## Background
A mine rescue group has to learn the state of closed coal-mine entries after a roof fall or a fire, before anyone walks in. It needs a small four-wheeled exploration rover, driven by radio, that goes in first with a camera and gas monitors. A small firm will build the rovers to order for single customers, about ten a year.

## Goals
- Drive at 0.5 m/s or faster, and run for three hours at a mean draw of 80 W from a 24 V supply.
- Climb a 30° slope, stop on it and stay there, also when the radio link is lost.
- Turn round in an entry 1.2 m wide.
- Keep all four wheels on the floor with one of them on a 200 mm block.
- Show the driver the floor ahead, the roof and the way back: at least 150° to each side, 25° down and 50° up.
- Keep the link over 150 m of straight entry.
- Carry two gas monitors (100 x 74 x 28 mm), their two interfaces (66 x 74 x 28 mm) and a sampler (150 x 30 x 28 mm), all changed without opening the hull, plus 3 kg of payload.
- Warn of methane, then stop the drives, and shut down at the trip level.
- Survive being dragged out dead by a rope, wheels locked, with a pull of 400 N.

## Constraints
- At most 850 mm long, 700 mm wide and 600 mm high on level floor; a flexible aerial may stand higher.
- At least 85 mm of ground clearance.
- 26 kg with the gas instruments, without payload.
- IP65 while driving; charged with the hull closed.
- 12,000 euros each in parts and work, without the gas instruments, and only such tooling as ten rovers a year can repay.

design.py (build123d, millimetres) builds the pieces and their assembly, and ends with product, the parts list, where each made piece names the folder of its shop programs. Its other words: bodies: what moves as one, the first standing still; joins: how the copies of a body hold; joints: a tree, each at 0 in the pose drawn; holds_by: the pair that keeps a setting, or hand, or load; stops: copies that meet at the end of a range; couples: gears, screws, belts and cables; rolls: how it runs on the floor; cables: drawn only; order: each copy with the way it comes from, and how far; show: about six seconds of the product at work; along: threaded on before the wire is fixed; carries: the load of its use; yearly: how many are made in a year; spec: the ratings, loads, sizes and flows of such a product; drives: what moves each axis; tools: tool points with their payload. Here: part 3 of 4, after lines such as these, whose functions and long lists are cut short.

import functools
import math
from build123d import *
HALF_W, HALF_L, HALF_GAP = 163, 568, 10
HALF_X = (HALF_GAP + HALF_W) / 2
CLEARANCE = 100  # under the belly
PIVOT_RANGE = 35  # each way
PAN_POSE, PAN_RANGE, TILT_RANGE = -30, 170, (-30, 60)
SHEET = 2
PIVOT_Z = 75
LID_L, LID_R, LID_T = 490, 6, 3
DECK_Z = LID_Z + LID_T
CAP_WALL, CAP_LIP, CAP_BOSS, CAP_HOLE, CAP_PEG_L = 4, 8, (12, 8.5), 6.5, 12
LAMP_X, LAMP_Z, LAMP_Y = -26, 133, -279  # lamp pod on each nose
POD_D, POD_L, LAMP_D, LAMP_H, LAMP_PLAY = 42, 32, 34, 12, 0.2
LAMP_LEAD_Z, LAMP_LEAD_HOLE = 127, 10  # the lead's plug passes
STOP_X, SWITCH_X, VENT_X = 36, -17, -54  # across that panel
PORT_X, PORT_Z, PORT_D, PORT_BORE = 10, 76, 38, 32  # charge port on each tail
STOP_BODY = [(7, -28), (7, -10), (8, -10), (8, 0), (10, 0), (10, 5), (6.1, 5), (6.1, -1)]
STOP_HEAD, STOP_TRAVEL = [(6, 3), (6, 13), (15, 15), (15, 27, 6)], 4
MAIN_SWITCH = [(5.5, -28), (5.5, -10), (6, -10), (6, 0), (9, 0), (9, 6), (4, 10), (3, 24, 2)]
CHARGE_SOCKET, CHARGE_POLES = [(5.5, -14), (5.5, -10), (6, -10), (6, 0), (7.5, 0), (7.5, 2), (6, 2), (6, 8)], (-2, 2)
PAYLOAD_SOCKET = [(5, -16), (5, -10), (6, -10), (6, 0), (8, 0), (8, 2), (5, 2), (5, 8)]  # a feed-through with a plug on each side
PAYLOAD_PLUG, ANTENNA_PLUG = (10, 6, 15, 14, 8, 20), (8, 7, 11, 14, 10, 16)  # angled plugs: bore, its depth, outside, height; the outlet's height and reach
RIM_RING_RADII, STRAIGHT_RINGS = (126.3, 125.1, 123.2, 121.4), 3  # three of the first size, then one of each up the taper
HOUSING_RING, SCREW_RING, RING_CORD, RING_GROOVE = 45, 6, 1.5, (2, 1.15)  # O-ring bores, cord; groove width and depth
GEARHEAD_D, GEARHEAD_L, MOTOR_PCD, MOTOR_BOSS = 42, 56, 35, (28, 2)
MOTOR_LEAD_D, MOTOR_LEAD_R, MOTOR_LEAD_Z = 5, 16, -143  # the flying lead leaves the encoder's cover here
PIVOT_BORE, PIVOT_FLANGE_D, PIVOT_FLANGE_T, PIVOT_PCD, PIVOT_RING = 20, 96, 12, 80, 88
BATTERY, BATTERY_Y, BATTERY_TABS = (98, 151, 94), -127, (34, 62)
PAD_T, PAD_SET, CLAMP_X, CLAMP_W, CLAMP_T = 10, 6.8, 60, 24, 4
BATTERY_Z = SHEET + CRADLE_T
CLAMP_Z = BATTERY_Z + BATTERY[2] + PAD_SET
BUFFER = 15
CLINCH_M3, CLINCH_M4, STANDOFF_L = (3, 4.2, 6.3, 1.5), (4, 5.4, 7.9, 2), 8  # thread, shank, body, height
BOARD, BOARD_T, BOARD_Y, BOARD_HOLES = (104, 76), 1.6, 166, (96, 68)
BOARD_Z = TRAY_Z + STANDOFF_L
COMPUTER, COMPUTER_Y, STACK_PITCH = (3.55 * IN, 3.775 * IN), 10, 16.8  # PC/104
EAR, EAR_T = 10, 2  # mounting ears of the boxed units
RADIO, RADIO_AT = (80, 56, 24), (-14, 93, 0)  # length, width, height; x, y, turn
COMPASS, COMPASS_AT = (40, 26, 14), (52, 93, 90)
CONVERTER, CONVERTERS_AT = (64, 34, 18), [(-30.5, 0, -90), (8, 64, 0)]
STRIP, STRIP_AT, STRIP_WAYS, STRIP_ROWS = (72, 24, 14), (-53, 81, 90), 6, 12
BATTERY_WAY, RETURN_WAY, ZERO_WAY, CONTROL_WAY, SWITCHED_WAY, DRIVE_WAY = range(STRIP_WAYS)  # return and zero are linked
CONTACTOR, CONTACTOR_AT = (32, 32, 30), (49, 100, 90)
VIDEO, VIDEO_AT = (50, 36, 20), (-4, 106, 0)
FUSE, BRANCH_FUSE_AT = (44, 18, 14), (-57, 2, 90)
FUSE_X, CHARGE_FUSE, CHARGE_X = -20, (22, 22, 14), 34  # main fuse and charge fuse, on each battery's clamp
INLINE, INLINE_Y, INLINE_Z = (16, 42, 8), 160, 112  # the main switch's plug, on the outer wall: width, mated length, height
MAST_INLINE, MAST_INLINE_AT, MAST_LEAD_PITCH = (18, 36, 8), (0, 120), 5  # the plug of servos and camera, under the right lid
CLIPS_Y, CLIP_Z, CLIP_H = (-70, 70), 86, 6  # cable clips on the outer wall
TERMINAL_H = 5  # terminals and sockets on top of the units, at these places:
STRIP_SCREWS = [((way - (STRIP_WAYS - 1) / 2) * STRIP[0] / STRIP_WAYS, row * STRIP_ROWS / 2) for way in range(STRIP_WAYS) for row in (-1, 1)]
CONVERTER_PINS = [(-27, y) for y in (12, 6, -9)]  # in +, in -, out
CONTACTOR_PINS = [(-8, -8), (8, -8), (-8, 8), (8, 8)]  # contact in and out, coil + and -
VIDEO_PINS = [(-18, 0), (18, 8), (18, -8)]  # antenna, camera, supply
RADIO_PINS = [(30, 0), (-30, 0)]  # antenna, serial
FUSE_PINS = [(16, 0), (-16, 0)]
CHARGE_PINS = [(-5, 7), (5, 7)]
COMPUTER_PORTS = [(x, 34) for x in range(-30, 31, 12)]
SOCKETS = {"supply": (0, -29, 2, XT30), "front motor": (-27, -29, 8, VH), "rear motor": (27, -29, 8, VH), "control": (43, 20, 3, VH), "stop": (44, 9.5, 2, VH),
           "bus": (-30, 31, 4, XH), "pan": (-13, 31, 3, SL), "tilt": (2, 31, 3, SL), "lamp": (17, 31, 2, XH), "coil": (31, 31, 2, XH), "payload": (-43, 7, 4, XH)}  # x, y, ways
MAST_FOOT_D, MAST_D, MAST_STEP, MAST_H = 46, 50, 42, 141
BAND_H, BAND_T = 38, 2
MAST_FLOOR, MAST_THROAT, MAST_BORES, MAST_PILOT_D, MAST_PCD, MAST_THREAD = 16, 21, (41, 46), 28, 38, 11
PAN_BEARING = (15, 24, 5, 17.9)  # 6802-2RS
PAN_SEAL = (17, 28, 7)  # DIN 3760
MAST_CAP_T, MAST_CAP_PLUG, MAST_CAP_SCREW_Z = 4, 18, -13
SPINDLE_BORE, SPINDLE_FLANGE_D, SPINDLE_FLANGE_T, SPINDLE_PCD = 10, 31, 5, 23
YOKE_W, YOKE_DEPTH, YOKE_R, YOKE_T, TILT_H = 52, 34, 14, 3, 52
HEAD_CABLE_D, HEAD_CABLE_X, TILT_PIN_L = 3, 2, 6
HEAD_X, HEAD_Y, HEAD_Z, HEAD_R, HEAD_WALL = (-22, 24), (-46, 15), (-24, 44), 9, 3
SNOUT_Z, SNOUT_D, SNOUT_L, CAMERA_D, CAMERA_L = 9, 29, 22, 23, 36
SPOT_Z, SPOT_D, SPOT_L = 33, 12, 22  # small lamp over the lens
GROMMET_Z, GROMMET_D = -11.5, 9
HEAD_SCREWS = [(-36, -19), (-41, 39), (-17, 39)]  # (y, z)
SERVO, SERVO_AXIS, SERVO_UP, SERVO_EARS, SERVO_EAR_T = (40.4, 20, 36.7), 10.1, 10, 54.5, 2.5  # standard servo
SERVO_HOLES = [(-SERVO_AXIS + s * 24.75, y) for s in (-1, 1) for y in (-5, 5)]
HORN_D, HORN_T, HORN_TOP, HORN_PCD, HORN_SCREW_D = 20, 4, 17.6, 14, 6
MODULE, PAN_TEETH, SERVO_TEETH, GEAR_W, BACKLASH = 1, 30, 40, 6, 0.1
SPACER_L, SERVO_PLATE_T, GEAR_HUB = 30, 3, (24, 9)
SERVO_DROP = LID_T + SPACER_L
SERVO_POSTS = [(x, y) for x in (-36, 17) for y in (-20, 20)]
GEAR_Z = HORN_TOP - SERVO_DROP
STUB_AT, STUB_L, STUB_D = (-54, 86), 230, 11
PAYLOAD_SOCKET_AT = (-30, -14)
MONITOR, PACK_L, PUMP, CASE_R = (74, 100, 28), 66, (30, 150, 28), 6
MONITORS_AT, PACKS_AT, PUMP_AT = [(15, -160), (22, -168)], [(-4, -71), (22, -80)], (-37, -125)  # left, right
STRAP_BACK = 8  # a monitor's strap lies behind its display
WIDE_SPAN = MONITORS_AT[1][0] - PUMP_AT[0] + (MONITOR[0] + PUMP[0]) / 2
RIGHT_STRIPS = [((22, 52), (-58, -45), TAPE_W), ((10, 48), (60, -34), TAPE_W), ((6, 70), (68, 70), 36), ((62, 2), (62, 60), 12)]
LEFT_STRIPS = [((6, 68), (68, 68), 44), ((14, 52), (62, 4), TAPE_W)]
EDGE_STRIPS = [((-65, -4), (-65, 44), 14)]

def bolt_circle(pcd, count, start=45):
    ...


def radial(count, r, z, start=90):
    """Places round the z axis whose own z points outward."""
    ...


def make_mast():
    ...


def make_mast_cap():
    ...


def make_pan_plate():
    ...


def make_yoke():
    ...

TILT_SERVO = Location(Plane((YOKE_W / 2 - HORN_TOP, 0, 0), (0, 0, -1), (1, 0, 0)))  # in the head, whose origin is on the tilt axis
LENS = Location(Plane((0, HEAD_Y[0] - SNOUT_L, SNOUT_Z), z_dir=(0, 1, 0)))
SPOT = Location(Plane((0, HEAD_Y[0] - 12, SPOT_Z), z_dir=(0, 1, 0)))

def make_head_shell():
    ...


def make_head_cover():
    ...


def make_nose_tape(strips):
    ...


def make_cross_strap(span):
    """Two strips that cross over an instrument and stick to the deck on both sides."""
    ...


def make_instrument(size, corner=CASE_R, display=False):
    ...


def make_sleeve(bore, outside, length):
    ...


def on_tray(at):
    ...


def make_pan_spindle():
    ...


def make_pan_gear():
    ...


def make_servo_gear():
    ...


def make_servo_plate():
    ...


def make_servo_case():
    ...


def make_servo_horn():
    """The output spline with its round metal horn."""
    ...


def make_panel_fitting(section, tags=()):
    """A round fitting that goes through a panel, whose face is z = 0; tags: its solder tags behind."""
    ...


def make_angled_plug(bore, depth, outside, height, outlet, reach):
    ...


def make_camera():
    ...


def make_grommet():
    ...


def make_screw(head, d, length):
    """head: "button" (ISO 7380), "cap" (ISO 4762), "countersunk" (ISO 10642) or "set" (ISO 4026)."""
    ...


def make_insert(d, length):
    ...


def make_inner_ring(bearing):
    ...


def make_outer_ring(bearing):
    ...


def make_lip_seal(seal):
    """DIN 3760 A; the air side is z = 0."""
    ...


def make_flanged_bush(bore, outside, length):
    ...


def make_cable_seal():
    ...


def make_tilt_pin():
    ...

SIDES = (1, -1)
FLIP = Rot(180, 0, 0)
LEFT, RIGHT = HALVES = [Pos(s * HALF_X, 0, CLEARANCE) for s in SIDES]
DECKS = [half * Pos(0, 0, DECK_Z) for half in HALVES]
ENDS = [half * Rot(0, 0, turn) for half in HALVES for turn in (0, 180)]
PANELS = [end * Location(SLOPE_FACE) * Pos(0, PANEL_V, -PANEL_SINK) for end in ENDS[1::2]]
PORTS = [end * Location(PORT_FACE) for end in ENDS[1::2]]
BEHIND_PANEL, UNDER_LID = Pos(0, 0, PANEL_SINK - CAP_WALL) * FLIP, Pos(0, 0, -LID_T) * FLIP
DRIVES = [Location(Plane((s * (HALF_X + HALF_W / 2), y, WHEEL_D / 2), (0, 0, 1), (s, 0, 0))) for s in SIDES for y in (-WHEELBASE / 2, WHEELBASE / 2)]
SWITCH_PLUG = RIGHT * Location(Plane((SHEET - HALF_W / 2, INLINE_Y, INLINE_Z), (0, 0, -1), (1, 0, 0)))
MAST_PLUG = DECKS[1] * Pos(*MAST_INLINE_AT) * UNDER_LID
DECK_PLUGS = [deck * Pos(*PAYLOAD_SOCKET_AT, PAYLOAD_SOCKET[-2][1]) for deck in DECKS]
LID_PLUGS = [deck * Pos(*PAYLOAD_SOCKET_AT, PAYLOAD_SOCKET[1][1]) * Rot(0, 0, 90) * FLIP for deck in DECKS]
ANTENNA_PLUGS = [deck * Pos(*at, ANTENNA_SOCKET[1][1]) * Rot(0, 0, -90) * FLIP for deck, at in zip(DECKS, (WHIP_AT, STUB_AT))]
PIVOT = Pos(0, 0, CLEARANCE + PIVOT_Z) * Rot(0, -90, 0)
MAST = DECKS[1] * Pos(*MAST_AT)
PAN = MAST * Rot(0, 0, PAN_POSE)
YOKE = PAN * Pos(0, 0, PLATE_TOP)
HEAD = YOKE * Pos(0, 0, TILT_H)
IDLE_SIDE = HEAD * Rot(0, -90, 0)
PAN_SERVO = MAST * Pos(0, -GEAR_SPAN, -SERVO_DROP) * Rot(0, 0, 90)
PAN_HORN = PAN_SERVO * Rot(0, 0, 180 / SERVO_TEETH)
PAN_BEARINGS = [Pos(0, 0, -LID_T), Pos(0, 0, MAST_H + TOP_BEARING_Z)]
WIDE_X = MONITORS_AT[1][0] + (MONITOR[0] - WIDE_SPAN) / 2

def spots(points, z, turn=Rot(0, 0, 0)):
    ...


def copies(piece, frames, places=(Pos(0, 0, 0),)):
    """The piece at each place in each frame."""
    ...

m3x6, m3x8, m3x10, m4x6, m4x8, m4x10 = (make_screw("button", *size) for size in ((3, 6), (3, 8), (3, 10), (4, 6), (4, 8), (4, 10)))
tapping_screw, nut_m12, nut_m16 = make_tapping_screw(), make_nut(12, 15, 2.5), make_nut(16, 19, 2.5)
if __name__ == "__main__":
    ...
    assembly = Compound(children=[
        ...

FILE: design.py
        *copies(make_panel_fitting(PAYLOAD_SOCKET), DECKS, [Pos(*PAYLOAD_SOCKET_AT)]),  # Payload socket
        *copies(nut_m12, DECKS, [Pos(*PAYLOAD_SOCKET_AT) * UNDER_LID]),  # Socket nut

        MAST * make_mast(),  # Mast-1
        *copies(m4x10, [MAST], spots(bolt_circle(MAST_PCD, 4), -LID_T, FLIP)),  # Mast screw
        MAST * Pos(0, 0, MAST_STEP) * make_sleeve(MAST_D, MAST_D + 2 * BAND_T, BAND_H),  # Mast sleeve-1
        MAST * Pos(0, 0, MAST_H) * make_mast_cap(),  # Mast cap-1
        *copies(m3x8, [MAST], radial(3, MAST_D / 2, MAST_H + MAST_CAP_SCREW_Z)),  # Mast cap screw
        MAST * Pos(0, 0, MAST_H + MAST_CAP_T) * FLIP * make_lip_seal(PAN_SEAL),  # Pan seal-1
        *copies(make_outer_ring(PAN_BEARING), [MAST], PAN_BEARINGS),  # Pan bearing outer
        *copies(make_inner_ring(PAN_BEARING), [MAST], PAN_BEARINGS),  # Pan bearing inner
        PAN * make_pan_spindle(),  # Pan spindle-1
        PAN * Pos(0, 0, GEAR_Z) * make_pan_gear(),  # Pan gear-1
        *copies(make_screw("set", 4, 5), [PAN], radial(1, GEAR_HUB[0] / 2, GEAR_Z - GEAR_HUB[1] / 2, 0)),  # Gear set screw
        *copies(make_sleeve(3, 6, SPACER_L), [PAN_SERVO], spots(SERVO_POSTS, 0)),  # Lid standoff
        *copies(m3x8, [PAN_SERVO], spots(SERVO_POSTS, SERVO_DROP)),  # Standoff screw
        PAN_SERVO * Pos(0, 0, -SERVO_PLATE_T) * make_servo_plate(),  # Servo plate-1
        *copies(m3x10, [PAN_SERVO], spots(SERVO_POSTS, -SERVO_PLATE_T, FLIP)),  # Plate screw
        PAN_SERVO * make_servo_case(),  # Pan servo-1
        PAN_HORN * make_servo_horn(),  # Pan servo horn-1
        *copies(m3x6, [PAN_SERVO], spots(SERVO_HOLES, SERVO_EAR_T)),  # Pan ear screw
        PAN_HORN * Pos(0, 0, HORN_TOP) * make_servo_gear(),  # Servo gear-1
        *copies(m3x10, [PAN_HORN], spots(bolt_circle(HORN_PCD, 4), HORN_TOP + GEAR_W)),  # Gear screw
        YOKE * make_pan_plate(),  # Pan plate-1
        YOKE * make_yoke(),  # Yoke-1
        *copies(m3x10, [YOKE], spots(bolt_circle(SPINDLE_PCD, 4), YOKE_T)),  # Yoke screw
        IDLE_SIDE * Pos(0, 0, YOKE_W / 2 + YOKE_T) * make_flanged_bush(4, 6.04, YOKE_T),  # Tilt bush-1
        YOKE * Pos(0, 0, YOKE_T) * make_cable_seal(),  # Cable bush-1
        HEAD * make_head_shell(),  # Head shell-1
        HEAD * make_head_cover(),  # Head cover-1
        *copies(tapping_screw, [HEAD], [Pos(HEAD_X[0] - HEAD_WALL, *at) * Rot(0, -90, 0) for at in HEAD_SCREWS]),  # Cover screw
        IDLE_SIDE * Pos(0, 0, HEAD_WALL - HEAD_X[0]) * make_insert(3, 4),  # Cover insert-1
        IDLE_SIDE * Pos(0, 0, HEAD_WALL - HEAD_X[0]) * make_tilt_pin(),  # Tilt pin-1
        HEAD * TILT_SERVO * make_servo_case(),  # Tilt servo-1
        HEAD * TILT_SERVO * make_servo_horn(),  # Tilt servo horn-1
        *copies(tapping_screw, [HEAD * TILT_SERVO], spots(SERVO_HOLES, 0, FLIP)),  # Tilt ear screw
        *copies(m3x6, [HEAD * TILT_SERVO], spots(bolt_circle(HORN_PCD, 4), HORN_TOP + YOKE_T)),  # Horn screw
        HEAD * LENS * Pos(0, 0, 2) * make_camera(),  # Camera-1
        HEAD * SPOT * make_panel_fitting([(SPOT_D / 2, 0, 2), (SPOT_D / 2, SPOT_L)]),  # Spot lamp-1
        HEAD * Pos(0, HEAD_Y[0], GROMMET_Z) * Rot(-90, 0, 0) * make_grommet(),  # Head grommet-1

        *copies(make_instrument(MONITOR, display=True), [deck * Pos(*at) for deck, at in zip(DECKS, MONITORS_AT)]),  # Gas monitor
        *copies(make_instrument((MONITOR[0], PACK_L, MONITOR[2])), [deck * Pos(*at) for deck, at in zip(DECKS, PACKS_AT)]),  # Monitor interface
        DECKS[1] * Pos(*PUMP_AT) * make_instrument(PUMP),  # Gas sampler-1
        *copies(make_angled_plug(*PAYLOAD_PLUG), DECK_PLUGS + LID_PLUGS),  # Payload plug
        *copies(make_cross_strap(MONITOR[0]), DECKS[:1], [Pos(*MONITORS_AT[0]) * Pos(0, STRAP_BACK), Pos(*PACKS_AT[0])]),  # Narrow strap
        *copies(make_cross_strap(WIDE_SPAN), DECKS[1:], [Pos(WIDE_X, MONITORS_AT[1][1] + STRAP_BACK), Pos(WIDE_X, PACKS_AT[1][1])]),  # Wide strap
        LEFT * make_nose_tape(LEFT_STRIPS),  # Left nose tape-1
        RIGHT * make_nose_tape(RIGHT_STRIPS),  # Right nose tape-1
        RIGHT * make_nose_tape(EDGE_STRIPS),  # Edge tape-1
    ])


# ---- Pieces
def made(material, finish, *names):
    return {name: {"folder": name.lower().replace(" ", "_").replace("-", "_"), "material": material, "finish": finish} for name in names}


def standard(size, *names):
    return {name: {"bought": size} for name in names}


def stainless(size, *names):
    return {name: {"bought": size, "material": "stainless steel A2", "finish": "stainless steel"} for name in names}


def unit(name, material, finish, grams, **more):
    return {"bought": name, "material": material, "finish": finish, "grams": grams, **more}


def thread(male, d, pitch, z0, z1, at=((0, 0),)):
    return [{"male": male, "d": d, "pitch": pitch, "from": [x, y, z0], "to": [x, y, z1]} for x, y in at]


WHITE, BLACK, YELLOW, RED = "#f0f0f4 paint", "black plastic", "#e6cf1e plastic", "#b8321c plastic"
GEARMOTOR = "planetary gear motor 42 mm, 24 V 3 A, 100:1, 41 rpm, 10 N m, keyed shaft 12 x 40, encoder 100 lines, spring-applied brake 100 mNm, flying lead"
PAN_UNIT = "waterproof hobby servo standard 60 g, digital, 270 deg, 2 N m, 5 V, round metal horn"
TILT_UNIT = "waterproof hobby servo standard 60 g, digital, 180 deg, 2 N m, 5 V, round metal horn"
STOP_UNIT = "sealed one-piece emergency stop button M16, IP67, twist release, 1 NC"
SOCKET_UNIT = "deep groove ball bearing 6905-2RS, 25 x 42 x 9"
PIVOT_UNIT = "deep groove ball bearing 6006-2RS, 30 x 55 x 13"
M12_BODY, M16_BODY = thread(True, 12, 1, 0, -9), thread(True, 16, 1, 0, -10)
HORN_THREADS = thread(False, 3, 0.5, HORN_TOP, HORN_TOP - HORN_T, bolt_circle(HORN_PCD, 4))
PIECES = {
    **made("aluminium 5052-H32", WHITE, "Left tub", "Right tub", "Deck frame", "Left lid", "Right lid", "Battery cradle", "Axle beam", "Tow lug", "Strap eye"),
    **made("aluminium 5052-H32", "aluminium", "Left tray", "Right tray", "Battery clamp", "Servo plate", "Axle doubler", "Pin doubler", "Slot doubler"),
    **made("aluminium 5052-H32", "aluminium", "Rim ring", "Large taper ring", "Middle taper ring", "Small taper ring"),
    **made("aluminium 5052-H32", "#2c2f2d paint", "Yoke"),
    **made("aluminium 3003-H14", "#cfcabb paint", "Inner disc"),
    **made("aluminium 5052-H32", "#cfcabb paint", "Rim"),
    **made("aluminium 3003-H14", "#26292a paint", "Dish"),
    **made("aluminium 6061-T6", "aluminium", "Pivot housing", "Pivot spacer", "Mast", "Mast cap", "Pan spindle", "Pan plate"),
    **made("aluminium 6061-T6", "black anodised aluminium", "Motor mount", "Axle housing"),
    **made("aluminium 6061-T6", "#46544b anodised aluminium", "Hub", "Hub cap"),
    **made("aluminium 6061-T6", "#b8452c anodised aluminium", "Lamp bezel"),
    **made("aluminium 7075-T6", "aluminium", "Pivot shaft", "Servo gear"),
    **made("alloy steel 42CrMo4", "nickel", "Axle"),
    **made("brass C360", "brass", "Pan gear"),
    **made("PA12", WHITE, "Nose cap", "Left tail cap", "Right tail cap"),
    **made("PA12", "#2c2f2d paint", "Head shell", "Head cover"),
    **made("rubber NR", "#77777d rubber", "Left-hand tyre", "Right-hand tyre"),
    **made("TPU", "black rubber", "Stop sleeve"),
    **made("foam", "#d8d8d8 foam", "Lid gasket"),  # soft closed-cell silicone sponge, 50 kPa at a third of squeeze
    **made("foam", "black foam", "Foam pad"),
    **made("fabric", YELLOW, "Narrow strap", "Wide strap", "Left nose tape", "Right nose tape", "Edge tape"),  # crossed strips of adhesive cloth tape, each cross cut as one
    **made("FR4", "green plastic", "Drive board"),
    **stainless("ISO7380 M3x6", "Holder screw", "Unit screw", "Board screw", "Pan ear screw", "Horn screw"),
    **stainless("ISO7380 M3x8", "Mast cap screw", "Standoff screw"),
    **stainless("ISO7380 M3x10", "Plate screw", "Gear screw", "Yoke screw"),
    **stainless("ISO7380 M4x6", "Buffer screw", "Tray screw"),
    **stainless("ISO7380 M4x8", "Cap floor screw", "Clamp screw"),
    **stainless("ISO7380 M4x10", "Gearhead screw", "Mast screw", "Disc screw"),
    **stainless("ISO7380 M4x12", "Lid screw"),
    **stainless("ISO7380 M4x16", "Hub cap screw", "Eye screw"),
    **stainless("ISO4762 M3x25", "Stack screw"),
    **stainless("ISO4762 M5x12", "Mount screw"),
    **stainless("ISO4762 M5x16", "Stop pin"),
    **stainless("ISO4762 M5x20", "Housing screw"),
    **stainless(f"ISO4026 M4x{CAP_PEG_L}", "Cap top screw"),
    **stainless("ISO10642 M5x12", "Pivot screw"),
    **stainless("ISO4026 M4x5", "Gear set screw"),
    **stainless("ISO4017 M8x20", "Wheel bolt"),
    **stainless("ISO7089 M8", "Wheel washer"),
    **stainless("ISO7040 M5", "Stop nut"),
    **stainless("TAPPING 2.9x9.5", "Cover screw", "Tilt ear screw"),
    **standard("INSERT M4x6", "Cap insert"),
    **standard("INSERT M3x4", "Cover insert"),
    **standard("CLINCH M3", "Tray nut"),
    **standard("CLINCH M4", "Cradle nut", "Disc nut"),
    **standard(f"STANDOFF M3x{STANDOFF_L}", "Tray standoff"),
    **standard("BEARING 6802", "Pan bearing inner", "Pan bearing outer"),
    **standard(f"ORING {HOUSING_RING}x{RING_CORD}", "Housing O-ring"),
    **standard(f"ORING {SCREW_RING}x{RING_CORD}", "Small O-ring"),
    **standard(f"ORING {PIVOT_RING}x{RING_CORD}", "Pivot O-ring"),
    "Gearhead": unit(GEARMOTOR, "steel", "steel", 400, threads=thread(False, 4, 0.7, 0, -8, bolt_circle(MOTOR_PCD, 4))),
    "Wheel motor": unit(GEARMOTOR, "zinc steel", "grey zinc steel", 352),

    "Motor brake": unit(GEARMOTOR, "steel", "blackened steel", 70),
    "Gearhead shaft": unit(GEARMOTOR, "steel C45", "steel", 40),
    "Gearhead key": unit("parallel key DIN6885 A 4 x 4 x 28", "steel C45", "steel", 3.4),
    "Hub key": unit("parallel key DIN6885 A 5 x 5 x 18", "steel C45", "steel", 3.3),
    "Needle bearing": unit("needle roller bearing RNA4903, 22 x 30 x 13, greased", "bearing steel", "steel", 22),
    "Needle race": unit("hardened inner ring IR 17 x 22 x 13 for a needle roller bearing", "bearing steel", "steel", 15),
    "Socket bearing inner": unit(SOCKET_UNIT, "bearing steel", "steel", 14),
    "Socket bearing outer": unit(SOCKET_UNIT, "bearing steel", "steel", 28),
    "Axle circlip": unit("shaft circlip DIN 471 25 x 1.2, groove 23.9 x 1.3", "spring steel", "blackened steel", 1.8, flexible=True),
    "Snap ring": unit("bore snap ring SB 30 for needle bearings, groove 31 x 1.3", "spring steel", "blackened steel", 1.2, flexible=True),
    "Axle seal": unit("rotary shaft seal 17 x 30 x 7, type A, nbr", "rubber", "black rubber", 7),
    "Pivot seal": unit("rotary shaft seal 35 x 55 x 8, type A, nbr", "rubber", "black rubber", 19),
    "Pan seal": unit("rotary shaft seal DIN 3760 A 17 x 28 x 7, NBR", "rubber", "black rubber", 6),
    "Lid standoff": unit("brass standoff M3 x 30, tapped through, 6 round", "brass", "brass", 5.5, threads=thread(False, 3, 0.5, 0, SPACER_L)),
    "Pivot grommet": unit("flanged rubber grommet for a 20 mm bore", "rubber", "black rubber", 1.4),
    "Cable clip": unit("self-adhesive latching cable clip, 19 x 19", "PA6", "white plastic", 1.2),
    "Branch fuse holder": unit("fuse holder with 3 A blade fuse, 32 V", "PA6", BLACK, 22),
    "Gasket limiter": unit("aluminium round spacer M4 x 4, plain, outside 8", "aluminium", "aluminium", 0.4),
    "Pivot circlip": unit("bore circlip DIN 472 55 x 2", "spring steel", "blackened steel", 9, flexible=True),
    "Pivot bearing inner": unit(PIVOT_UNIT, "bearing steel", "steel", 38),
    "Pivot bearing outer": unit(PIVOT_UNIT, "bearing steel", "steel", 80),
    "Pivot locknut": unit("self-locking slotted nut GUK M30x1.5", "steel", "zinc steel", 50, threads=thread(False, 30, 1.5, 0, 10.7)),
    "Tilt bush": unit("flanged plain bush 4 x 6, polymer", "acetal", "grey plastic", 0.2),
    "Tilt pin": unit("shoulder screw 4 x 6, M3", "stainless steel", "stainless steel", 1.4, threads=thread(True, 3, 0.5, 0, -4)),
    "Tray buffer": unit("rubber buffer mount 15 x 15 M4, two tapped holes", "rubber", "black rubber", 6, threads=thread(False, 4, 0.7, 0, 5) + thread(False, 4, 0.7, BUFFER, BUFFER - 5)),
    "Battery": unit("lithium iron phosphate battery 12.8 V 12 Ah, 151 x 98 x 94, cut-out for series use and 30 A for 5 s", "lithium cells in ABS", "dark grey plastic", 1500),
    "Fuse holder": unit("fuse holder with 25 A blade fuse, 32 V", "PA6", BLACK, 22),
    "Charge fuse holder": unit("fuse holder with 5 A mini blade fuse, 32 V", "PA6", BLACK, 10),
    "Computer": unit("PC/104 computer with serial card, 5 V 6 W", "FR4", "green plastic", 190),
    "Data radio": unit("spread-spectrum data radio module 902-928 MHz, 5 V 4 W", "aluminium", "aluminium", 140),
    "Compass": unit("compass and tilt sensor module, 5 V 0.1 W", "ABS", "blue plastic", 25),
    "Logic converter": unit("isolated dc-dc converter module, 24 V to 5 V, 4 A", "aluminium", "black anodised aluminium", 70),
    "Video converter": unit("isolated dc-dc converter module, 24 V to 12 V, 2 A", "aluminium", "black anodised aluminium", 70),
    "Terminal strip": unit("barrier terminal strip, 6 ways, 30 A, with links", "PA6", BLACK, 58),
    "Contactor": unit("sealed contactor relay 40 A, coil 24 V", "PA6", BLACK, 45),
    "Video transmitter": unit("video transmitter module 1.8 GHz, 12 V 7 W", "aluminium", "aluminium", 70),
    "Supply connector": unit("XT30 connector, 2 ways, 15 A", "PA6", YELLOW, 2),
    "Drive connector": unit("JST VH connector, 8 ways, 10 A", "PA6", "white plastic", 6.5),
    "Control connector": unit("JST VH connector, 3 ways, 10 A", "PA6", "white plastic", 2.5),
    "Stop connector": unit("JST VH connector, 2 ways, 10 A", "PA6", "white plastic", 1.7),
    "Switch connector": unit("keyed inline power connector, 2 ways, 30 A, on an adhesive base", "PC", RED, 14),
    "Mast connector": unit("keyed latching inline connector, 10 ways, 5 A, on an adhesive base", "PA6", BLACK, 8),  # its crimp contacts are pushed in once the leads are through the spindle
    "Bus connector": unit("JST XH connector, 4 ways, 3 A", "PA6", "white plastic", 1),
    "Head connector": unit("Molex SL connector, 3 ways, 3 A", "PA6", BLACK, 0.8),
    "Output connector": unit("JST XH connector, 2 ways, 3 A", "PA6", "white plastic", 0.6),
    "Stop button body": unit(STOP_UNIT, "PA6", BLACK, 10, threads=M16_BODY),
    "Stop button head": unit(STOP_UNIT, "PA6", "red plastic", 6),
    "Main switch": unit("sealed toggle switch with boot, 28 V 25 A, M12", "PA6", BLACK, 20, threads=M12_BODY),
    "Charge socket": unit("keyed circular panel socket, 2 sunk female contacts, 5 A, M12", "brass", "chrome", 9, threads=M12_BODY),
    "Port cover": unit("tethered rubber sealing cap for a 38 mm collar, EPDM", "rubber", "black rubber", 6),
    "Vent": unit("membrane vent M12, IP67", "PA6", "grey plastic", 3, threads=M12_BODY),
    "Large panel nut": unit("hex lock nut M16x1, 19 across flats", "brass", "chrome", 2.4, threads=thread(False, 16, 1, 0, 2.5)),
    **{name: unit("hex lock nut M12x1, 15 across flats", "brass", "chrome", 1.7, threads=thread(False, 12, 1, 0, 2.5)) for name in ("Panel nut", "Antenna nut", "Socket nut", "Port nut")},
    "Whip antenna": unit("whip antenna 900 MHz on a sealed 50 ohm bulkhead base", "stainless steel", "stainless steel", 75, threads=M12_BODY),
    "Video antenna": unit("sheathed antenna 1.8 GHz on a sealed 50 ohm bulkhead base", "ABS", BLACK, 50, threads=M12_BODY),
    "Antenna plug": unit("angled snap-lock coaxial plug, 50 ohm", "brass", "chrome", 7),
    "Payload socket": unit("sealed push-pull panel feed-through socket, 4 poles, M12", "brass", "chrome", 15, threads=M12_BODY),
    "Payload plug": unit("sealed push-pull angled plug, 4 poles", "PA6", BLACK, 6),
    "Mast sleeve": unit("adhesive-lined heat-shrink sleeve 55 mm, cut to 38", "polyolefin", YELLOW, 12),
    "Pan servo": unit(PAN_UNIT, "PA6-GF30", BLACK, 56),
    "Pan servo horn": unit(PAN_UNIT, "aluminium", "aluminium", 4, threads=HORN_THREADS),
    "Tilt servo": unit(TILT_UNIT, "PA6-GF30", BLACK, 56),
    "Tilt servo horn": unit(TILT_UNIT, "aluminium", "aluminium", 4, threads=HORN_THREADS),
    "Camera": unit("sealed colour bullet camera 23 mm, 330 lines, 12 V 1 W", "aluminium", "black anodised aluminium", 35),
    "Spot lamp": unit("sealed LED spot module 12 mm, 12 V 0.5 W", "aluminium", "black anodised aluminium", 6),
    "Head grommet": unit("slit rubber grommet for a 9 mm hole", "rubber", "black rubber", 0.3),
    "Cable bush": unit("slit rubber sealing grommet for two 3 mm cables in a 12 mm hole", "rubber", "black rubber", 1),
    "Headlamp": unit("sealed LED lamp module 34 mm, 24 V 1 W", "aluminium", "white plastic", 22),
    "Gas monitor": unit("gas monitor for oxygen, methane and carbon monoxide, 5 V 0.5 W", "ABS", RED, 260),
    "Monitor interface": unit("serial interface and logger for the gas monitor, 5 V 0.3 W", "ABS", "#431612 plastic", 150),
    "Gas sampler": unit("gas sampling unit, 5 V 0.5 W", "ABS", RED, 160),
}


def named(piece, k=1, count=1):
    """The k-th set of count copies of a piece."""
    return [f"{piece}-{n}" for n in range((k - 1) * count + 1, k * count + 1)]


def span(piece, first, last):
    return [f"{piece}-{n}" for n in range(first, last + 1)]


# ---- Order of assembly. Trays, tail, head and lids are wired on the bench, and every lead that leaves one ends in a keyed plug or a receptacle.
# The six leads through the pivot are fed in plug first, the widest first, and part in the left half.
# Each lid is plugged up on its underside while it is held 200 above its tub; the leads' loops fold in as it comes down. Plugging up has no steps
ABOVE, BELOW = (0, 0, 1), (0, 0, -1)
SIDE_NAMES = {1: "Left", 2: "Right"}
WHEEL_NAMES = {1: "left front wheel", 2: "left rear wheel", 3: "right front wheel", 4: "right rear wheel"}
TYRES = {1: "Left-hand tyre-1", 2: "Right-hand tyre-1", 3: "Right-hand tyre-2", 4: "Left-hand tyre-2"}
CAPS = {1: "Nose cap-1", 2: "Left tail cap-1", 3: "Nose cap-2", 4: "Right tail cap-1"}
ANTENNAS = {1: "Whip antenna-1", 2: "Video antenna-1"}
TRAY_NUTS = {1: (1, 4), 2: (5, 16)}
TRAY_STANDOFFS = {1: (1, 8), 2: (9, 12)}
LID_SCREW_SPANS = {1: (1, 8), 2: (9, 20)}


def way(frame, *direction):
    return tuple((frame * Pos(*direction)).position - frame.position)


def put(what, source=None, travel=30):
    step = {"put": [what] if isinstance(what, str) else what}
    return {**step, "from": list(source), "travel": travel} if source else step


def bring(what, *path):
    return {**put(what), "path": [list(move) for move in path]}


def group(name, *steps):
    return {"group": name, "steps": list(steps)}


def bearing(name, k):
    return [f"{name} bearing inner-{k}", f"{name} bearing outer-{k}"]


def connectors(h):
    return [*(f"{name} connector-{h}" for name in ("Supply", "Control", "Stop")), *(c for name in ("Drive", "Bus", "Head", "Output") for c in named(f"{name} connector", h, 2))]


def drive_steps(k):
    """Each drive is built on the bench and goes in through the wall as one. Its lead goes first: a draw cord takes it through the empty beam,
    up through the window and out over the rim. It plugs into the drive board, so that a drive is changed with the caps left on."""
    out, inward = way(DRIVES[k - 1], 0, 0, 1), way(DRIVES[k - 1], 0, 0, -1)
    wall_ring, mount_ring = named("Housing O-ring", k, 2)
    return [
        group(f"axle {k}", put(f"Axle-{k}"), put(bearing("Socket", k), inward), put(f"Axle circlip-{k}", inward), put(f"Needle race-{k}", out, 60)),
        group(f"cartridge {k}", put(f"Axle housing-{k}"), put(f"Needle bearing-{k}", inward, 70), put(f"Snap ring-{k}", inward, 70), put(f"@axle {k}", inward, 110),
              put(f"Axle seal-{k}", out, 50), put(mount_ring, inward)),
        group(f"drive {k}", put([f"Gearhead-{k}", f"Wheel motor-{k}", f"Motor brake-{k}", f"Gearhead shaft-{k}"]), put(f"Gearhead key-{k}", ABOVE),
              put(f"Motor mount-{k}", out, 50), put(named("Gearhead screw", k, 4), out, 50), put(f"@cartridge {k}", out, 50), put(named("Mount screw", k, 4), out, 110),
              put([wall_ring, *named("Small O-ring", k, 4)], inward, 160)),  # stuck in their grooves with grease
        put(f"@drive {k}", out, 160), put(named("Housing screw", k, 4), out, 120)]


def cap_steps(k):
    end, outside, inside = way(ENDS[k - 1], 0, -1, 0), way(PANELS[0], 0, 0, 1), way(PANELS[0], 0, 0, -1)
    if k % 2:
        fittings = [put(f"Headlamp-{k // 2 + 1}", end), put(f"Lamp bezel-{k // 2 + 1}", end)]
    else:
        fittings = [put(f"Vent-{k // 2}", outside), put(f"Panel nut-{k // 2}", inside, 50),
                    put(f"Charge socket-{k // 2}", end, 40), put(f"Port nut-{k // 2}", way(ENDS[k - 1], 0, 1, 0), 50), put(f"Port cover-{k // 2}", end)]
    if k == 4:
        fittings += [put(["Stop button body-1", "Stop button head-1"], outside, 50), put("Main switch-1", outside, 50),
                     put(["Panel nut-3", "Large panel nut-1"], inside, 50)]
    return [group(f"end {k}", put(CAPS[k]), put(named("Cap insert", 2 * k - 1, 2), ABOVE), put(named("Cap insert", 2 * k, 2), BELOW), *fittings),
            put(f"@end {k}", end, 60), put(named("Cap top screw", k, 2), ABOVE), put(named("Cap floor screw", k, 2), BELOW)]


def tub_steps(h):
    """The weldment, its drives and its ends."""
    ends = {k: way(ENDS[k - 1], 0, -1, 0) for k in (2 * h - 1, 2 * h)}
    return [
        put(f"{SIDE_NAMES[h]} tub-1"), put(f"Tow lug-{h}", BELOW), *[put(f"Axle beam-{k}", end, 80) for k, end in ends.items()],
        group(f"cradle {h}", put(f"Battery cradle-{h}"), put(named("Cradle nut", h, 2), BELOW, 110)), put(f"@cradle {h}", ABOVE, 150), put(f"Deck frame-{h}", ABOVE),
        *[step for k, end in ends.items() for step in (put(f"Axle doubler-{k}", end, 80), *drive_steps(k), *cap_steps(k))],
        bring(named("Cable clip", h, 2), (-20 * SIDES[h - 1], 0, 0), (0, 0, 80)), put(named("Tray buffer", h, 4), ABOVE, 160), put(named("Buffer screw", h, 4), BELOW)]


def tray_steps(h, units):
    side = SIDE_NAMES[h]
    return [
        group(f"board {h}", put(f"Drive board-{h}"), put(connectors(h), ABOVE)),
        group(f"tray {h}", put(f"{side} tray-1"), put(span("Tray nut", *TRAY_NUTS[h]) + span("Tray standoff", *TRAY_STANDOFFS[h]), BELOW),
              put(units, ABOVE), put(span("Unit screw", *TRAY_NUTS[h]), ABOVE, 50), put(f"@board {h}", ABOVE, 50), put(named("Board screw", h, 4), ABOVE, 50)),
        put(f"@tray {h}", ABOVE, 150), put(named("Tray screw", h, 4), ABOVE, 150)]


def battery_steps(h):
    return [put(f"Battery-{h}", ABOVE, 160),
            group(f"clamp {h}", put(f"Battery clamp-{h}"), put(f"Foam pad-{h}", BELOW), put([f"Fuse holder-{h}", f"Charge fuse holder-{h}"], ABOVE),
                  put(named("Holder screw", h, 4), ABOVE)),
            put(f"@clamp {h}", ABOVE, 70), put(named("Clamp screw", h, 2), ABOVE, 70)]


def lid_steps(h, *more):
    return [group(f"lid {h}", put(f"{SIDE_NAMES[h]} lid-1"), *more, put([ANTENNAS[h], f"Payload socket-{h}"], ABOVE), put([f"Antenna nut-{h}", f"Socket nut-{h}"], BELOW, 70),
                  put([f"Antenna plug-{h}", f"Payload plug-{h + 2}"], BELOW, 70)),
            group(f"gasket {h}", put(f"Lid gasket-{h}"), put(named("Gasket limiter", h, 12), ABOVE)),
            put(f"@gasket {h}", ABOVE), put(f"@lid {h}", ABOVE, 80), put(span("Lid screw", *LID_SCREW_SPANS[h]), ABOVE)]


def rim_rings(k):
    """The rings of one wheel, the deepest first."""
    return [f"{size} taper ring-{k}" for size in ("Small", "Middle", "Large")] + named("Rim ring", k, STRAIGHT_RINGS)[::-1]


def wheel_steps(k):
    out, inward = way(DRIVES[k - 1], 0, 0, 1), way(DRIVES[k - 1], 0, 0, -1)
    return [group(f"disc {k}", put(f"Inner disc-{k}"), put(named("Disc nut", k, 4), out)),
            group(f"rim {k}", put(f"Rim-{k}"), *[put(ring, inward, 100) for ring in rim_rings(k)]),
            group(f"wheel {k}", put(f"Hub-{k}"), put(f"@disc {k}", out, 70), put(named("Disc screw", k, 4), inward), put(f"@rim {k}", out, 70),
                  put(f"Dish-{k}", out, 60), put(f"Hub cap-{k}", out, 60), put(named("Hub cap screw", k, 4), out, 70), put(TYRES[k], out, 120)),
            put(f"Hub key-{k}", ABOVE), put(f"@wheel {k}", out, 80), put(f"Wheel washer-{k}", out, 60), put(f"Wheel bolt-{k}", out, 70)]


TO_LEFT, TO_RIGHT = (1, 0, 0), (-1, 0, 0)
HORN_WAY, IDLE_WAY, LENS_WAY = way(HEAD, 1, 0, 0), way(HEAD, -1, 0, 0), way(HEAD, 0, -1, 0)
LEFT_HALF_STEPS = [
    *tub_steps(1), *tray_steps(1, ["Data radio-1", "Compass-1"]),
    group("pivot shaft", put("Pivot shaft-1"), put(["Pivot O-ring-1", "Pivot grommet-2"], TO_RIGHT, 110), put("Pivot grommet-1", TO_LEFT)),
    bring("@pivot shaft", (120, 0, 0), (0, 0, 130)),
    put("Pin doubler-1", TO_RIGHT, 110), put(named("Pivot screw", 1, 6), TO_RIGHT, 120),
    put(named("Stop pin", 1, 2), TO_RIGHT), bring(named("Stop nut", 1, 2), (18, 0, 0), (0, 0, 90)), put(named("Stop sleeve", 1, 2), TO_RIGHT),
    put("Computer-1", ABOVE, 140), put(named("Stack screw", 1, 4), ABOVE, 140), *battery_steps(1)]
HEAD_STEPS = [
    put("Head shell-1"), put(["Camera-1", "Spot lamp-1", "Head grommet-1"], LENS_WAY, 50),
    put(["Tilt servo-1", "Tilt servo horn-1"], IDLE_WAY, 60), put(named("Tilt ear screw", 1, 4), IDLE_WAY, 50),
    group("head cover", put("Head cover-1"), put("Cover insert-1", IDLE_WAY)), put("@head cover", IDLE_WAY), put(named("Cover screw", 1, 3), IDLE_WAY)]
YOKE_STEPS = [put("Pan spindle-1"), put("Pan plate-1", ABOVE), put("Yoke-1", ABOVE), put(named("Yoke screw", 1, 4), ABOVE, 70),
              put("Tilt bush-1", IDLE_WAY), put("Cable bush-1", ABOVE, 70)]
MAST_STEPS = [
    put(named("Standoff screw", 1, 4), ABOVE), put(named("Lid standoff", 1, 4), BELOW),
    group("mast", put("Mast-1"), put("Mast sleeve-1", ABOVE, 110), put(bearing("Pan", 1), BELOW), put("Mast cap-1", ABOVE), put(bearing("Pan", 2), ABOVE),
          put("Pan seal-1", ABOVE), *[put(f"Mast cap screw-{n}", way(place, 0, 0, 1)) for n, place in enumerate(radial(3, 0, 0), 1)]),
    put("@mast", ABOVE), put(named("Mast screw", 1, 4), BELOW, 40),
    group("yoke", *YOKE_STEPS), put("@yoke", ABOVE, 180), put("Pan gear-1", BELOW, 40), put("Gear set screw-1", HORN_WAY, 8),
    group("pan drive", put("Servo plate-1"), put(["Pan servo-1", "Pan servo horn-1"], ABOVE), put(named("Pan ear screw", 1, 4), ABOVE),
          put("Servo gear-1", ABOVE), put(named("Gear screw", 1, 4), ABOVE)),
    put("@pan drive", BELOW, 40), put(named("Plate screw", 1, 4), BELOW, 40),
    group("head", *HEAD_STEPS), put("@head", ABOVE, 50), put(named("Horn screw", 1, 4), HORN_WAY), put("Tilt pin-1", IDLE_WAY), put("Mast connector-1", BELOW, 70)]
LEFT_LID_STEPS = [*lid_steps(1), put(named("Strap eye", 1, 4), ABOVE), put(named("Eye screw", 1, 4), ABOVE)]
LEFT_PAYLOAD_STEPS = [put(["Gas monitor-1", "Monitor interface-1", "Payload plug-1"], ABOVE), put(named("Narrow strap", 1, 2), ABOVE, 40), put("Left nose tape-1", (0, -1, 1))]
ORDER = [
    *tub_steps(2), bring("Switch connector-1", (20, 0, 0), (0, 0, 60)),
    group("pivot housing", put("Pivot housing-1"), put("Pivot circlip-1", TO_LEFT), put(bearing("Pivot", 1), TO_LEFT), put("Pivot spacer-1", TO_RIGHT, 70),
          put("Pivot circlip-2", TO_RIGHT), put(bearing("Pivot", 2), TO_RIGHT), put(["Pivot seal-1", "Pivot O-ring-2"], TO_LEFT)),
    bring("@pivot housing", (-20, 0, 0), (0, 0, 130)), put("Slot doubler-1", TO_LEFT), put(named("Pivot screw", 2, 6), TO_LEFT),
    group("left half", *LEFT_HALF_STEPS), put("@left half", TO_LEFT, 110), bring("Pivot locknut-1", (-20, 0, 0), (0, 0, 110)),
    *tray_steps(2, ["Logic converter-1", "Video converter-1", "Terminal strip-1", "Contactor-1", "Video transmitter-1", "Branch fuse holder-1"]),
    *battery_steps(2), *LEFT_LID_STEPS, *lid_steps(2, *MAST_STEPS),
    *[step for k in WHEEL_NAMES for step in wheel_steps(k)],
    *LEFT_PAYLOAD_STEPS, put(["Gas monitor-2", "Monitor interface-2", "Payload plug-2"], ABOVE), put("Gas sampler-1", ABOVE),
    put(named("Wide strap", 1, 2), ABOVE, 40), put(["Right nose tape-1", "Edge tape-1"], (0, -1, 1))]


# ---- What moves as one
def fitted(steps):
    """The copies that these steps put in."""
    return [c for step in steps for c in (fitted(step["steps"]) if "group" in step else step["put"]) if not c.startswith("@")]


WHEEL_BODIES = {name: [f"Axle-{k}", f"Gearhead shaft-{k}", f"Gearhead key-{k}", f"Needle race-{k}", f"Socket bearing inner-{k}", f"Axle circlip-{k}", *fitted(wheel_steps(k))]
                for k, name in WHEEL_NAMES.items()}
TURNING = [c for body in WHEEL_BODIES.values() for c in body]
BODIES = {
    "right half": ["Right tub-1"],
    "left half": [c for c in fitted(LEFT_HALF_STEPS + LEFT_LID_STEPS + LEFT_PAYLOAD_STEPS) if c not in TURNING]
                 + ["Pivot spacer-1", "Pivot locknut-1", *named("Pivot bearing inner", 1, 2)],
    **WHEEL_BODIES,
    "yoke": fitted(YOKE_STEPS) + ["Pan gear-1", "Gear set screw-1", "Tilt servo horn-1", *named("Horn screw", 1, 4), *named("Pan bearing inner", 1, 2)],
    "servo gear": ["Pan servo horn-1", "Servo gear-1", *named("Gear screw", 1, 4)],
    "head": [c for c in fitted(HEAD_STEPS) if c != "Tilt servo horn-1"] + ["Tilt pin-1"],
    "stop button": ["Stop button head-1"],
}


def joined(how, host, *guests):
    return [[guest, host, how] for guest in guests]


JOINS = [
    *joined("press", "Pivot housing-1", "Pivot seal-1", *named("Pivot bearing outer", 1, 2)),
    *joined("press", "Pivot shaft-1", *named("Pivot grommet", 1, 2)),
    *joined("press", "Stop pin-1", "Stop sleeve-1"), *joined("press", "Stop pin-2", "Stop sleeve-2"),
    *joined("glue", "Left tub-1", "Pin doubler-1", *named("Axle doubler", 1, 2)),  # epoxy, after welding
    *joined("glue", "Right tub-1", "Slot doubler-1", *named("Axle doubler", 2, 2)),
    *joined("glue", "Right tub-1", "Switch connector-1"), *joined("glue", "Right lid-1", "Mast connector-1"),  # their adhesive bases
    *joined("glue", "Mast-1", "Right lid-1", "Mast cap-1"),  # flange sealant; the screws carry the load
    *joined("press", "Mast-1", "Pan bearing outer-1"), *joined("press", "Mast cap-1", "Pan bearing outer-2", "Pan seal-1"),
    *joined("glue", "Pan spindle-1", *named("Pan bearing inner", 1, 2)),  # retaining compound
    *joined("glue", "Mast-1", "Mast sleeve-1"),
    *joined("press", "Yoke-1", "Tilt bush-1"), *joined("press", "Pan plate-1", "Cable bush-1"), *joined("press", "Head cover-1", "Cover insert-1"),
    *joined("glue", "Head shell-1", "Camera-1", "Spot lamp-1"),  # sealant
    *joined("glue", "Left lid-1", "Gas monitor-1", "Monitor interface-1", *named("Narrow strap", 1, 2)),  # the straps' own adhesive, and adhesive pads under the cases
    *joined("glue", "Right lid-1", "Gas monitor-2", "Monitor interface-2", "Gas sampler-1", *named("Wide strap", 1, 2)),
    *joined("glue", "Nose cap-1", "Left nose tape-1"), *joined("glue", "Nose cap-2", "Right nose tape-1", "Edge tape-1")]
for h, side in SIDE_NAMES.items():
    JOINS += [
        *joined("weld", f"{side} tub-1", f"Deck frame-{h}", *named("Axle beam", h, 2), f"Tow lug-{h}", f"Battery cradle-{h}"),  # TIG seams; spot welds on the cradle
        *joined("press", f"Battery cradle-{h}", *named("Cradle nut", h, 2)),
        *joined("glue", f"Battery clamp-{h}", f"Foam pad-{h}"),
        *joined("press", f"{side} tray-1", *span("Tray nut", *TRAY_NUTS[h]), *span("Tray standoff", *TRAY_STANDOFFS[h])),
        *joined("solder", f"Drive board-{h}", *connectors(h)),
        *joined("glue", f"Nose cap-{h}", f"Headlamp-{h}", f"Lamp bezel-{h}"),  # sealant
        *joined("glue", f"{side} tub-1", *named("Cable clip", h, 2)),
        *joined("press", f"{side} tail cap-1", f"Port cover-{h}"),
        *joined("press", ANTENNAS[h], f"Antenna plug-{h}"),
        *joined("press", f"Payload socket-{h}", f"Payload plug-{h}", f"Payload plug-{h + 2}")]
for k in WHEEL_NAMES:
    JOINS += [
        *joined("press", f"Axle housing-{k}", f"Axle seal-{k}", f"Needle bearing-{k}"),
        *joined("press", f"Axle-{k}", f"Needle race-{k}", f"Socket bearing inner-{k}"),
        *joined("press", f"Inner disc-{k}", *named("Disc nut", k, 4)),
        *joined("press", CAPS[k], *named("Cap insert", k, 4)),
        *joined("glue", f"{SIDE_NAMES[(k + 1) // 2]} tub-1", CAPS[k]),  # the lip is bedded in sealant
        *joined("glue", f"Rim-{k}", *rim_rings(k), f"Inner disc-{k}", f"Dish-{k}", TYRES[k])]  # epoxy laps; the tyre is bonded on


def point(frame, x=0, y=0, z=0, body=None):
    at = (frame * Pos(x, y, z)).position
    return body or ("left half" if at.X > 0 else "right half"), at


def cable(d, colour, *corners):
    """A cable through corners (body, point), each rounded to three and a half diameters where there is room."""
    runs = [b[1] - a[1] for a, b in zip(corners, corners[1:])]
    ways = [run.normalized() for run in runs]
    wants = [0, *(3.5 * d * math.tan(math.radians(a.get_angle(b)) / 2) for a, b in zip(ways, ways[1:])), 0]
    room = [min(1, 0.98 * run.length / max(wants[n] + wants[n + 1], 1)) for n, run in enumerate(runs)]
    through = [(*corners[0], ways[0])]
    for n, (body, at) in enumerate(corners[1:-1]):
        reach = wants[n + 1] * min(room[n], room[n + 1])
        through += [(body, at - ways[n] * reach, ways[n]), (body, at + ways[n + 1] * reach, ways[n + 1])]
    through.append((*corners[-1], ways[-1]))
    return {"d": d, "finish": f"{colour} plastic", "through": [[body, list(at), list(heading)] for body, at, heading in through]}


def raised(corner, z):
    return corner[0], Vector(corner[1].X, corner[1].Y, CLEARANCE + z)


def arch(d, colour, start, z, *rest):
    """Up from a terminal to height z, along through the further corners, and down onto the last."""
    return cable(d, colour, start, *(raised(corner, z) for corner in (start, *rest)), rest[-1])


def left(*at):
    return point(LEFT, *at)


def right(*at):
    return point(RIGHT, *at)


def terminal(half, size, at, pin):
    return point(half * on_tray(at), *pin, size[2] + TERMINAL_H)


def strip(number, row):
    return terminal(RIGHT, STRIP, STRIP_AT, STRIP_SCREWS[2 * number + row])


def contactor(pin):
    return terminal(RIGHT, CONTACTOR, CONTACTOR_AT, CONTACTOR_PINS[pin])


def converter(n, pin):
    return terminal(RIGHT, CONVERTER, CONVERTERS_AT[n], CONVERTER_PINS[pin])


def video(pin):
    return terminal(RIGHT, VIDEO, VIDEO_AT, VIDEO_PINS[pin])


def branch(pin):
    return terminal(RIGHT, FUSE, BRANCH_FUSE_AT, FUSE_PINS[pin])


def port(n):
    return left(COMPUTER_PORTS[n][0], COMPUTER_Y + COMPUTER_PORTS[n][1], BOARD_Z + STACK_PITCH + BOARD_T + TERMINAL_H)


def plug(half, name, pin=0):
    x, y, _, (pitch, _, height) = SOCKETS[name]
    return point(half, x + pin * pitch / 2, BOARD_Y + y, BOARD_Z + BOARD_T + height)


def pole(half, sign):
    return point(half, sign * BATTERY_TABS[0], BATTERY_Y + BATTERY_TABS[1], BATTERY_Z + BATTERY[2] + 6)


def fuse(half, pin):
    return point(half, FUSE_X + FUSE_PINS[pin][0], BATTERY_Y, CLAMP_Z + CLAMP_T + FUSE[2] + TERMINAL_H)


def charge(half, pin):
    x, y = CHARGE_PINS[pin]
    return point(half, CHARGE_X + x, BATTERY_Y + y, CLAMP_Z + CLAMP_T + CHARGE_FUSE[2] + TERMINAL_H)


def tag(x, section):
    """The last two corners of a lead to a tag of a fitting on the right tail."""
    z = section[0][1] - TERMINAL_H
    return point(PANELS[1], x, 0, z - 12), point(PANELS[1], x, 0, z)


def switch_leads(side, start):
    """One pole: from the terminal strip to the inline connector, and from there to the main switch."""
    a, b, c, d = (point(SWITCH_PLUG, side * INLINE[0] / 4, end * (INLINE[1] / 2 + more), EAR_T + INLINE[2] / 2) for end, more in ((-1, 10), (-1, 0), (1, 0), (1, 22 + 3 * side)))
    return cable(3, "red", start, raised(start, a[1].Z - CLEARANCE), a, b), cable(3, "red", c, d, *tag(SWITCH_X + 3 * side, MAIN_SWITCH))


def stop_lead(side):
    start = plug(RIGHT, "stop", side)
    return cable(1.6, "yellow", start, raised(start, 56 + side), right(2 * side - STOP_X, 190, 80), *tag(STOP_X - 3 * side, STOP_BODY))


def lane(n, from_x, to_x):
    """Both ends of the n-th of six ways through the pivot's bore, from the left half to the right."""
    y, z = bolt_circle(11, 6, 45)[n]
    return left(from_x, y, PIVOT_Z + z), right(to_x, y, PIVOT_Z + z)


def through_pivot(d, colour, n, start, to_x, *rest):
    """From a terminal in the left half, level with its lane, to one in the right."""
    ends = lane(n, start[1].X - HALF_X, to_x)
    return arch(d, colour, start, ends[0][1].Z - CLEARANCE, *ends, *rest)


def motor_lead(k):
    return point(DRIVES[k], MOTOR_LEAD_R, 0, MOTOR_LEAD_Z)


def outlet(frame, size, beyond=0):
    """Where a lead leaves an angled plug, or so far beyond it."""
    return point(frame, size[5] + beyond, 0, size[4])


def mast_way(n, end, beyond=0):
    """Where lead n (-1, 0 or 1) leaves the mast connector's front (1) or rear (-1) end, or so far beyond it."""
    return point(MAST_PLUG, n * MAST_LEAD_PITCH, end * (MAST_INLINE[1] / 2 + beyond), EAR_T + MAST_INLINE[2] / 2)


def mast_loop(d, colour, n, *start):
    """From the tray, forward over the pivot and back under the lid to the mast connector."""
    bight = mast_way(n, 1, 150)
    return cable(d, colour, *start, raised(mast_way(n, 1, 60), 116), raised(bight, 116), bight, mast_way(n, 1))


def charge_lead(h, colour, side, *start):
    """From the battery, through the clips on the outer wall, to a tag of the charge socket."""
    s, z = SIDES[h], CHARGE_SOCKET[0][1] - TERMINAL_H
    x, y, pin = s * (HALF_W / 2 - SHEET - CLIP_H + 1.1 * side), start[-1][1].Y, s * side * CHARGE_POLES[1]
    return cable(2, colour, *start, point(HALVES[h], x, y, 112), point(HALVES[h], x, y, CLIP_Z + 6), point(HALVES[h], x, 160, CLIP_Z + 6), point(HALVES[h], x, 240 + 2 * side, PORT_Z),
                 point(PORTS[h], -pin, 0, z - 25 + 2 * side), point(PORTS[h], -pin, 0, z))


def head_cable(side, n, z, *inside):
    """From the mast connector up the hollow spindle, where it twists, and in a slack loop to the front of the head."""
    foot, start = point(PAN, side * HEAD_CABLE_X, body="right half"), mast_way(n, -1)
    corner = right(start[1].X + HALF_X, foot[1].Y, z)
    loop = [point(YOKE, side * HEAD_CABLE_X, y, h, "yoke") for y, h in ((0, 23.5), (-30, 3), (-44, 3), (-58, -10), (-78, -10))]
    return cable(HEAD_CABLE_D, "light grey", start, mast_way(n, -1, 24), corner, raised(foot, z), *loop,
                 point(HEAD, inside[0][0], -78, GROMMET_Z, "head"), *(point(HEAD, *at, "head") for at in inside))


def half_cables(h):
    s, half, deck = SIDES[h], HALVES[h], DECKS[h]
    lamp, payload, (mx, my), (px, py), sy = plug(half, "lamp"), plug(half, "payload"), MONITORS_AT[h], PACKS_AT[h], PAYLOAD_SOCKET_AT[1]
    wall = s * (HALF_W / 2 - SHEET - CLIP_H)
    return [
        arch(3, "red", pole(half, 1), 137, fuse(half, 0)),
        arch(3, "red", fuse(half, 1), 141, charge(half, 0)),
        charge_lead(h, "red", 1, charge(half, 1), raised(charge(half, 1), 138), point(half, 39, -92, 138), point(half, 39, -92, 112)),
        charge_lead(h, "black", -1, pole(half, -1), raised(pole(half, -1), 112), point(half, 12 * s - BATTERY_TABS[0], -86, 112)),
        arch(MOTOR_LEAD_D, "grey", motor_lead(2 * h), CLIP_Z - 2, point(half, wall, -222), point(half, wall, 110), plug(half, "front motor")),
        arch(MOTOR_LEAD_D, "grey", motor_lead(2 * h + 1), 77, point(half, -63 * s, 205), point(half, -63 * s, 66), point(half, 27, 66), plug(half, "rear motor")),
        cable(3, "violet", payload, raised(payload, 108), point(half, -52, 112, 108), point(half, -52, 112, 131), point(half, -52, 186, 131),
              outlet(LID_PLUGS[h], PAYLOAD_PLUG, 180), outlet(LID_PLUGS[h], PAYLOAD_PLUG)),
        cable(3, "white", point(half, LAMP_X, LAMP_Y + LAMP_H, LAMP_LEAD_Z), point(half, LAMP_X, -215, LAMP_LEAD_Z), point(half, 62 * s, -190, 118),
              point(half, wall, -168, CLIP_Z + 3), point(half, wall, 120, CLIP_Z + 3), raised(lamp, CLIP_Z), lamp),
        cable(4, "#c8401e", outlet(DECK_PLUGS[h], PAYLOAD_PLUG), point(deck, px + 20, sy, 10), point(deck, px + 20, py + PACK_L / 2, 10)),
        arch(2, "#c8401e", point(deck, mx, my + MONITOR[1] / 2 - 10, MONITOR[2]), DECK_Z + MONITOR[2] + 7, point(deck, px, py - PACK_L / 2 + 10, MONITOR[2]))]


LINK, RETURN = lane(1, -46, -BATTERY_TABS[0]), lane(0, -BATTERY_TABS[0], -47)
AERIAL, COAX_BIGHT = terminal(LEFT, RADIO, RADIO_AT, RADIO_PINS[0]), outlet(ANTENNA_PLUGS[1], ANTENNA_PLUG, 120)
PAN_LEAD = point(PAN_SERVO, 6, 0, SERVO_UP - SERVO[2])
# Every lead to a lid lies in a service loop on top of the fixed wiring, long enough for 200 of lift, and ends in a plug on the lid's underside
CABLES = [
    *half_cables(0), *half_cables(1),
    cable(3, "blue", fuse(LEFT, 1), raised(fuse(LEFT, 1), 137), raised(LINK[0], 137), *LINK, raised(LINK[1], 122), raised(pole(RIGHT, -1), 122), pole(RIGHT, -1)),
    cable(3, "black", pole(LEFT, -1), raised(pole(LEFT, -1), 122), raised(RETURN[0], 122), *RETURN, right(-43, 46, 81), raised(strip(RETURN_WAY, 0), 81), strip(RETURN_WAY, 0)),
    cable(3, "red", fuse(RIGHT, 1), raised(fuse(RIGHT, 1), 137), right(-62, -90, 137), right(-62, -40, 90), right(-62, 10, 90), raised(strip(BATTERY_WAY, 0), 90), strip(BATTERY_WAY, 0)),
    *switch_leads(-1, strip(BATTERY_WAY, 1)), *switch_leads(1, strip(SWITCHED_WAY, 1)),
    arch(3, "red", strip(SWITCHED_WAY, 1), 52, right(-64, 80), right(-64, 40), branch(0)),
    arch(2, "red", branch(1), 56, right(-36, 40), right(20, 140), plug(RIGHT, "control", -2)), arch(2, "red", plug(RIGHT, "control"), 64, strip(CONTROL_WAY, 1)),
    through_pivot(3, "yellow", 5, plug(LEFT, "control", 1), -23, right(-23, 50), plug(RIGHT, "control", 1)),
    arch(3, "red", strip(SWITCHED_WAY, 0), 68, contactor(0)), arch(3, "red", contactor(1), 68, strip(DRIVE_WAY, 0)),
    stop_lead(-1), stop_lead(1),
    arch(1.6, "yellow", contactor(2), 62, plug(RIGHT, "coil", -1)), arch(1.6, "blue", contactor(3), 62, plug(RIGHT, "coil", 1)),
    arch(3, "red", strip(DRIVE_WAY, 0), 62, plug(RIGHT, "supply", 1)), arch(3, "black", strip(RETURN_WAY, 1), 59, plug(RIGHT, "supply", -1)),
    through_pivot(3, "red", 4, plug(LEFT, "supply", 1), -53, right(-53, 90), strip(DRIVE_WAY, 1)), arch(3, "black", pole(LEFT, -1), 119, plug(LEFT, "supply", -1)),
    *[arch(1.6, colour, strip(number, 0), 48 + 2 * pin, converter(n, pin)) for n in (0, 1) for colour, number, pin in (("red", CONTROL_WAY, 0), ("black", ZERO_WAY, 1))],
    arch(3, "grey", converter(1, 2), 63, video(2)),
    through_pivot(3.5, "grey", 2, port(0), -39, converter(0, 2)),
    through_pivot(3.5, "violet", 3, port(1), -64, right(-64, 170), plug(RIGHT, "bus")),
    arch(3.5, "violet", port(3), 66, plug(LEFT, "bus")),
    arch(3, "grey", port(2), 61, terminal(LEFT, RADIO, RADIO_AT, RADIO_PINS[1])),
    arch(3, "grey", port(5), 61, terminal(LEFT, COMPASS, COMPASS_AT, (0, 0))),
    cable(3, "brown", AERIAL, raised(AERIAL, 100), left(16, 8, 100), outlet(ANTENNA_PLUGS[0], ANTENNA_PLUG, 180), outlet(ANTENNA_PLUGS[0], ANTENNA_PLUG)),
    cable(3, "brown", video(0), raised(video(0), 106), right(STUB_AT[0], 20, 106), raised(COAX_BIGHT, 106), COAX_BIGHT, outlet(ANTENNA_PLUGS[1], ANTENNA_PLUG)),
    mast_loop(2.5, "orange", 0, plug(RIGHT, "pan"), raised(plug(RIGHT, "pan"), 91), right(-13, 130, 91)),
    mast_loop(HEAD_CABLE_D, "light grey", -1, plug(RIGHT, "tilt"), raised(plug(RIGHT, "tilt"), 96), right(-8, 150, 96)),
    mast_loop(HEAD_CABLE_D, "light grey", 1, video(1), raised(video(1), 100)),
    cable(2.5, "orange", mast_way(0, -1), mast_way(0, -1, 14), raised(mast_way(0, -1, 14), 78), raised(PAN_LEAD, 78), PAN_LEAD),
    head_cable(1, 1, 104, (1.6, -16, GROMMET_Z), (0, -16, SNOUT_Z), (0, LENS.position.Y + 2 + CAMERA_L, SNOUT_Z)),
    head_cable(-1, -1, 109, (-1.6, -36, GROMMET_Z), (-13, -20, -6), (-13, -SERVO[1] / 2, -6)),
    cable(1.5, "white", *(point(HEAD, 0, y, z, "head") for y, z in ((LENS.position.Y + 2 + CAMERA_L, SNOUT_Z + 5), (-19, SNOUT_Z + 5), (-19, SPOT_Z), (SPOT.position.Y + SPOT_L, SPOT_Z)))),
    arch(2, "#c8401e", point(DECKS[1], PUMP_AT[0], PUMP_AT[1] + 7, PUMP[2]), DECK_Z + PUMP[2] + 7, point(DECKS[1], PACKS_AT[1][0] - 12, PACKS_AT[1][1] - PACK_L / 2 + 10, MONITOR[2])),
]

product = {
    "name": "Four-wheeled mine reconnaissance rover",
    "yearly": 10,
    "pieces": PIECES,
    "bodies": BODIES,
    "joins": JOINS,
    "joints": [
        {"name": "body pivot", "type": "hinge", "on": "right half", "moves": "left half", "at": list(PIVOT.position), "axis": [1, 0, 0],
         "range": [-PIVOT_RANGE, PIVOT_RANGE], "holds_by": "load"},  # passive: the ground sets it, and the whole rover leans as it does
        *[{"name": name, "type": "hinge", "on": "left half" if k < 3 else "right half", "moves": name, "at": list(DRIVES[k - 1].position), "axis": [1, 0, 0]}
          for k, name in WHEEL_NAMES.items()],
        {"name": "pan", "type": "hinge", "on": "right half", "moves": "yoke", "at": list(MAST.position), "axis": [0, 0, 1], "range": [-PAN_RANGE - PAN_POSE, PAN_RANGE - PAN_POSE]},
        {"name": "pan servo", "type": "hinge", "on": "right half", "moves": "servo gear", "at": list(PAN_SERVO.position), "axis": [0, 0, 1]},  # it follows the pan through 255 of its 270 degrees, and has no range here
        {"name": "tilt", "type": "hinge", "on": "yoke", "moves": "head", "at": list(HEAD.position), "axis": list(IDLE_WAY), "range": list(TILT_RANGE)},
        {"name": "stop button", "type": "slide", "on": "right half", "moves": "stop button", "at": list((PANELS[1] * Pos(STOP_X, 0)).position),
         "axis": list(way(PANELS[1], 0, 0, -1)), "range": [0, STOP_TRAVEL], "holds_by": ["Stop button body-1", "Stop button head-1"]},
    ],
    "stops": [{"joint": "body pivot", "at": s * PIVOT_RANGE, "between": ["Stop sleeve-1", "Slot doubler-1"]} for s in SIDES],
    "couples": [{"follows": "pan servo", "drive": "pan", "ratio": -PAN_TEETH / SERVO_TEETH, "between": ["Servo gear-1", "Pan gear-1"]}],
    "drives": [
        *[{"joint": name, "by": [f"Gearhead-{k}", f"Gearhead shaft-{k}"], "rated": 10, "peak": 20, "speed": 246, "brake": True} for k, name in WHEEL_NAMES.items()],
        {"joint": "pan", "by": ["Pan servo-1", "Pan servo horn-1"], "rated": 0.5, "peak": 1.4, "speed": 45},
        {"joint": "tilt", "by": ["Tilt servo horn-1", "Tilt servo-1"], "rated": 0.5, "peak": 2, "speed": 45},
    ],

    "tools": [{"on": "Left lid-1", "at": list((DECKS[0] * Pos(0, 80)).position), "payload_kg": 3}],
    "carries": [{"on": ["Left lid-1"], "newtons": 30}],
    "rolls": {"along": [0, -1, 0], "wheels": [[name, TYRES[k]] for k, name in WHEEL_NAMES.items()]},
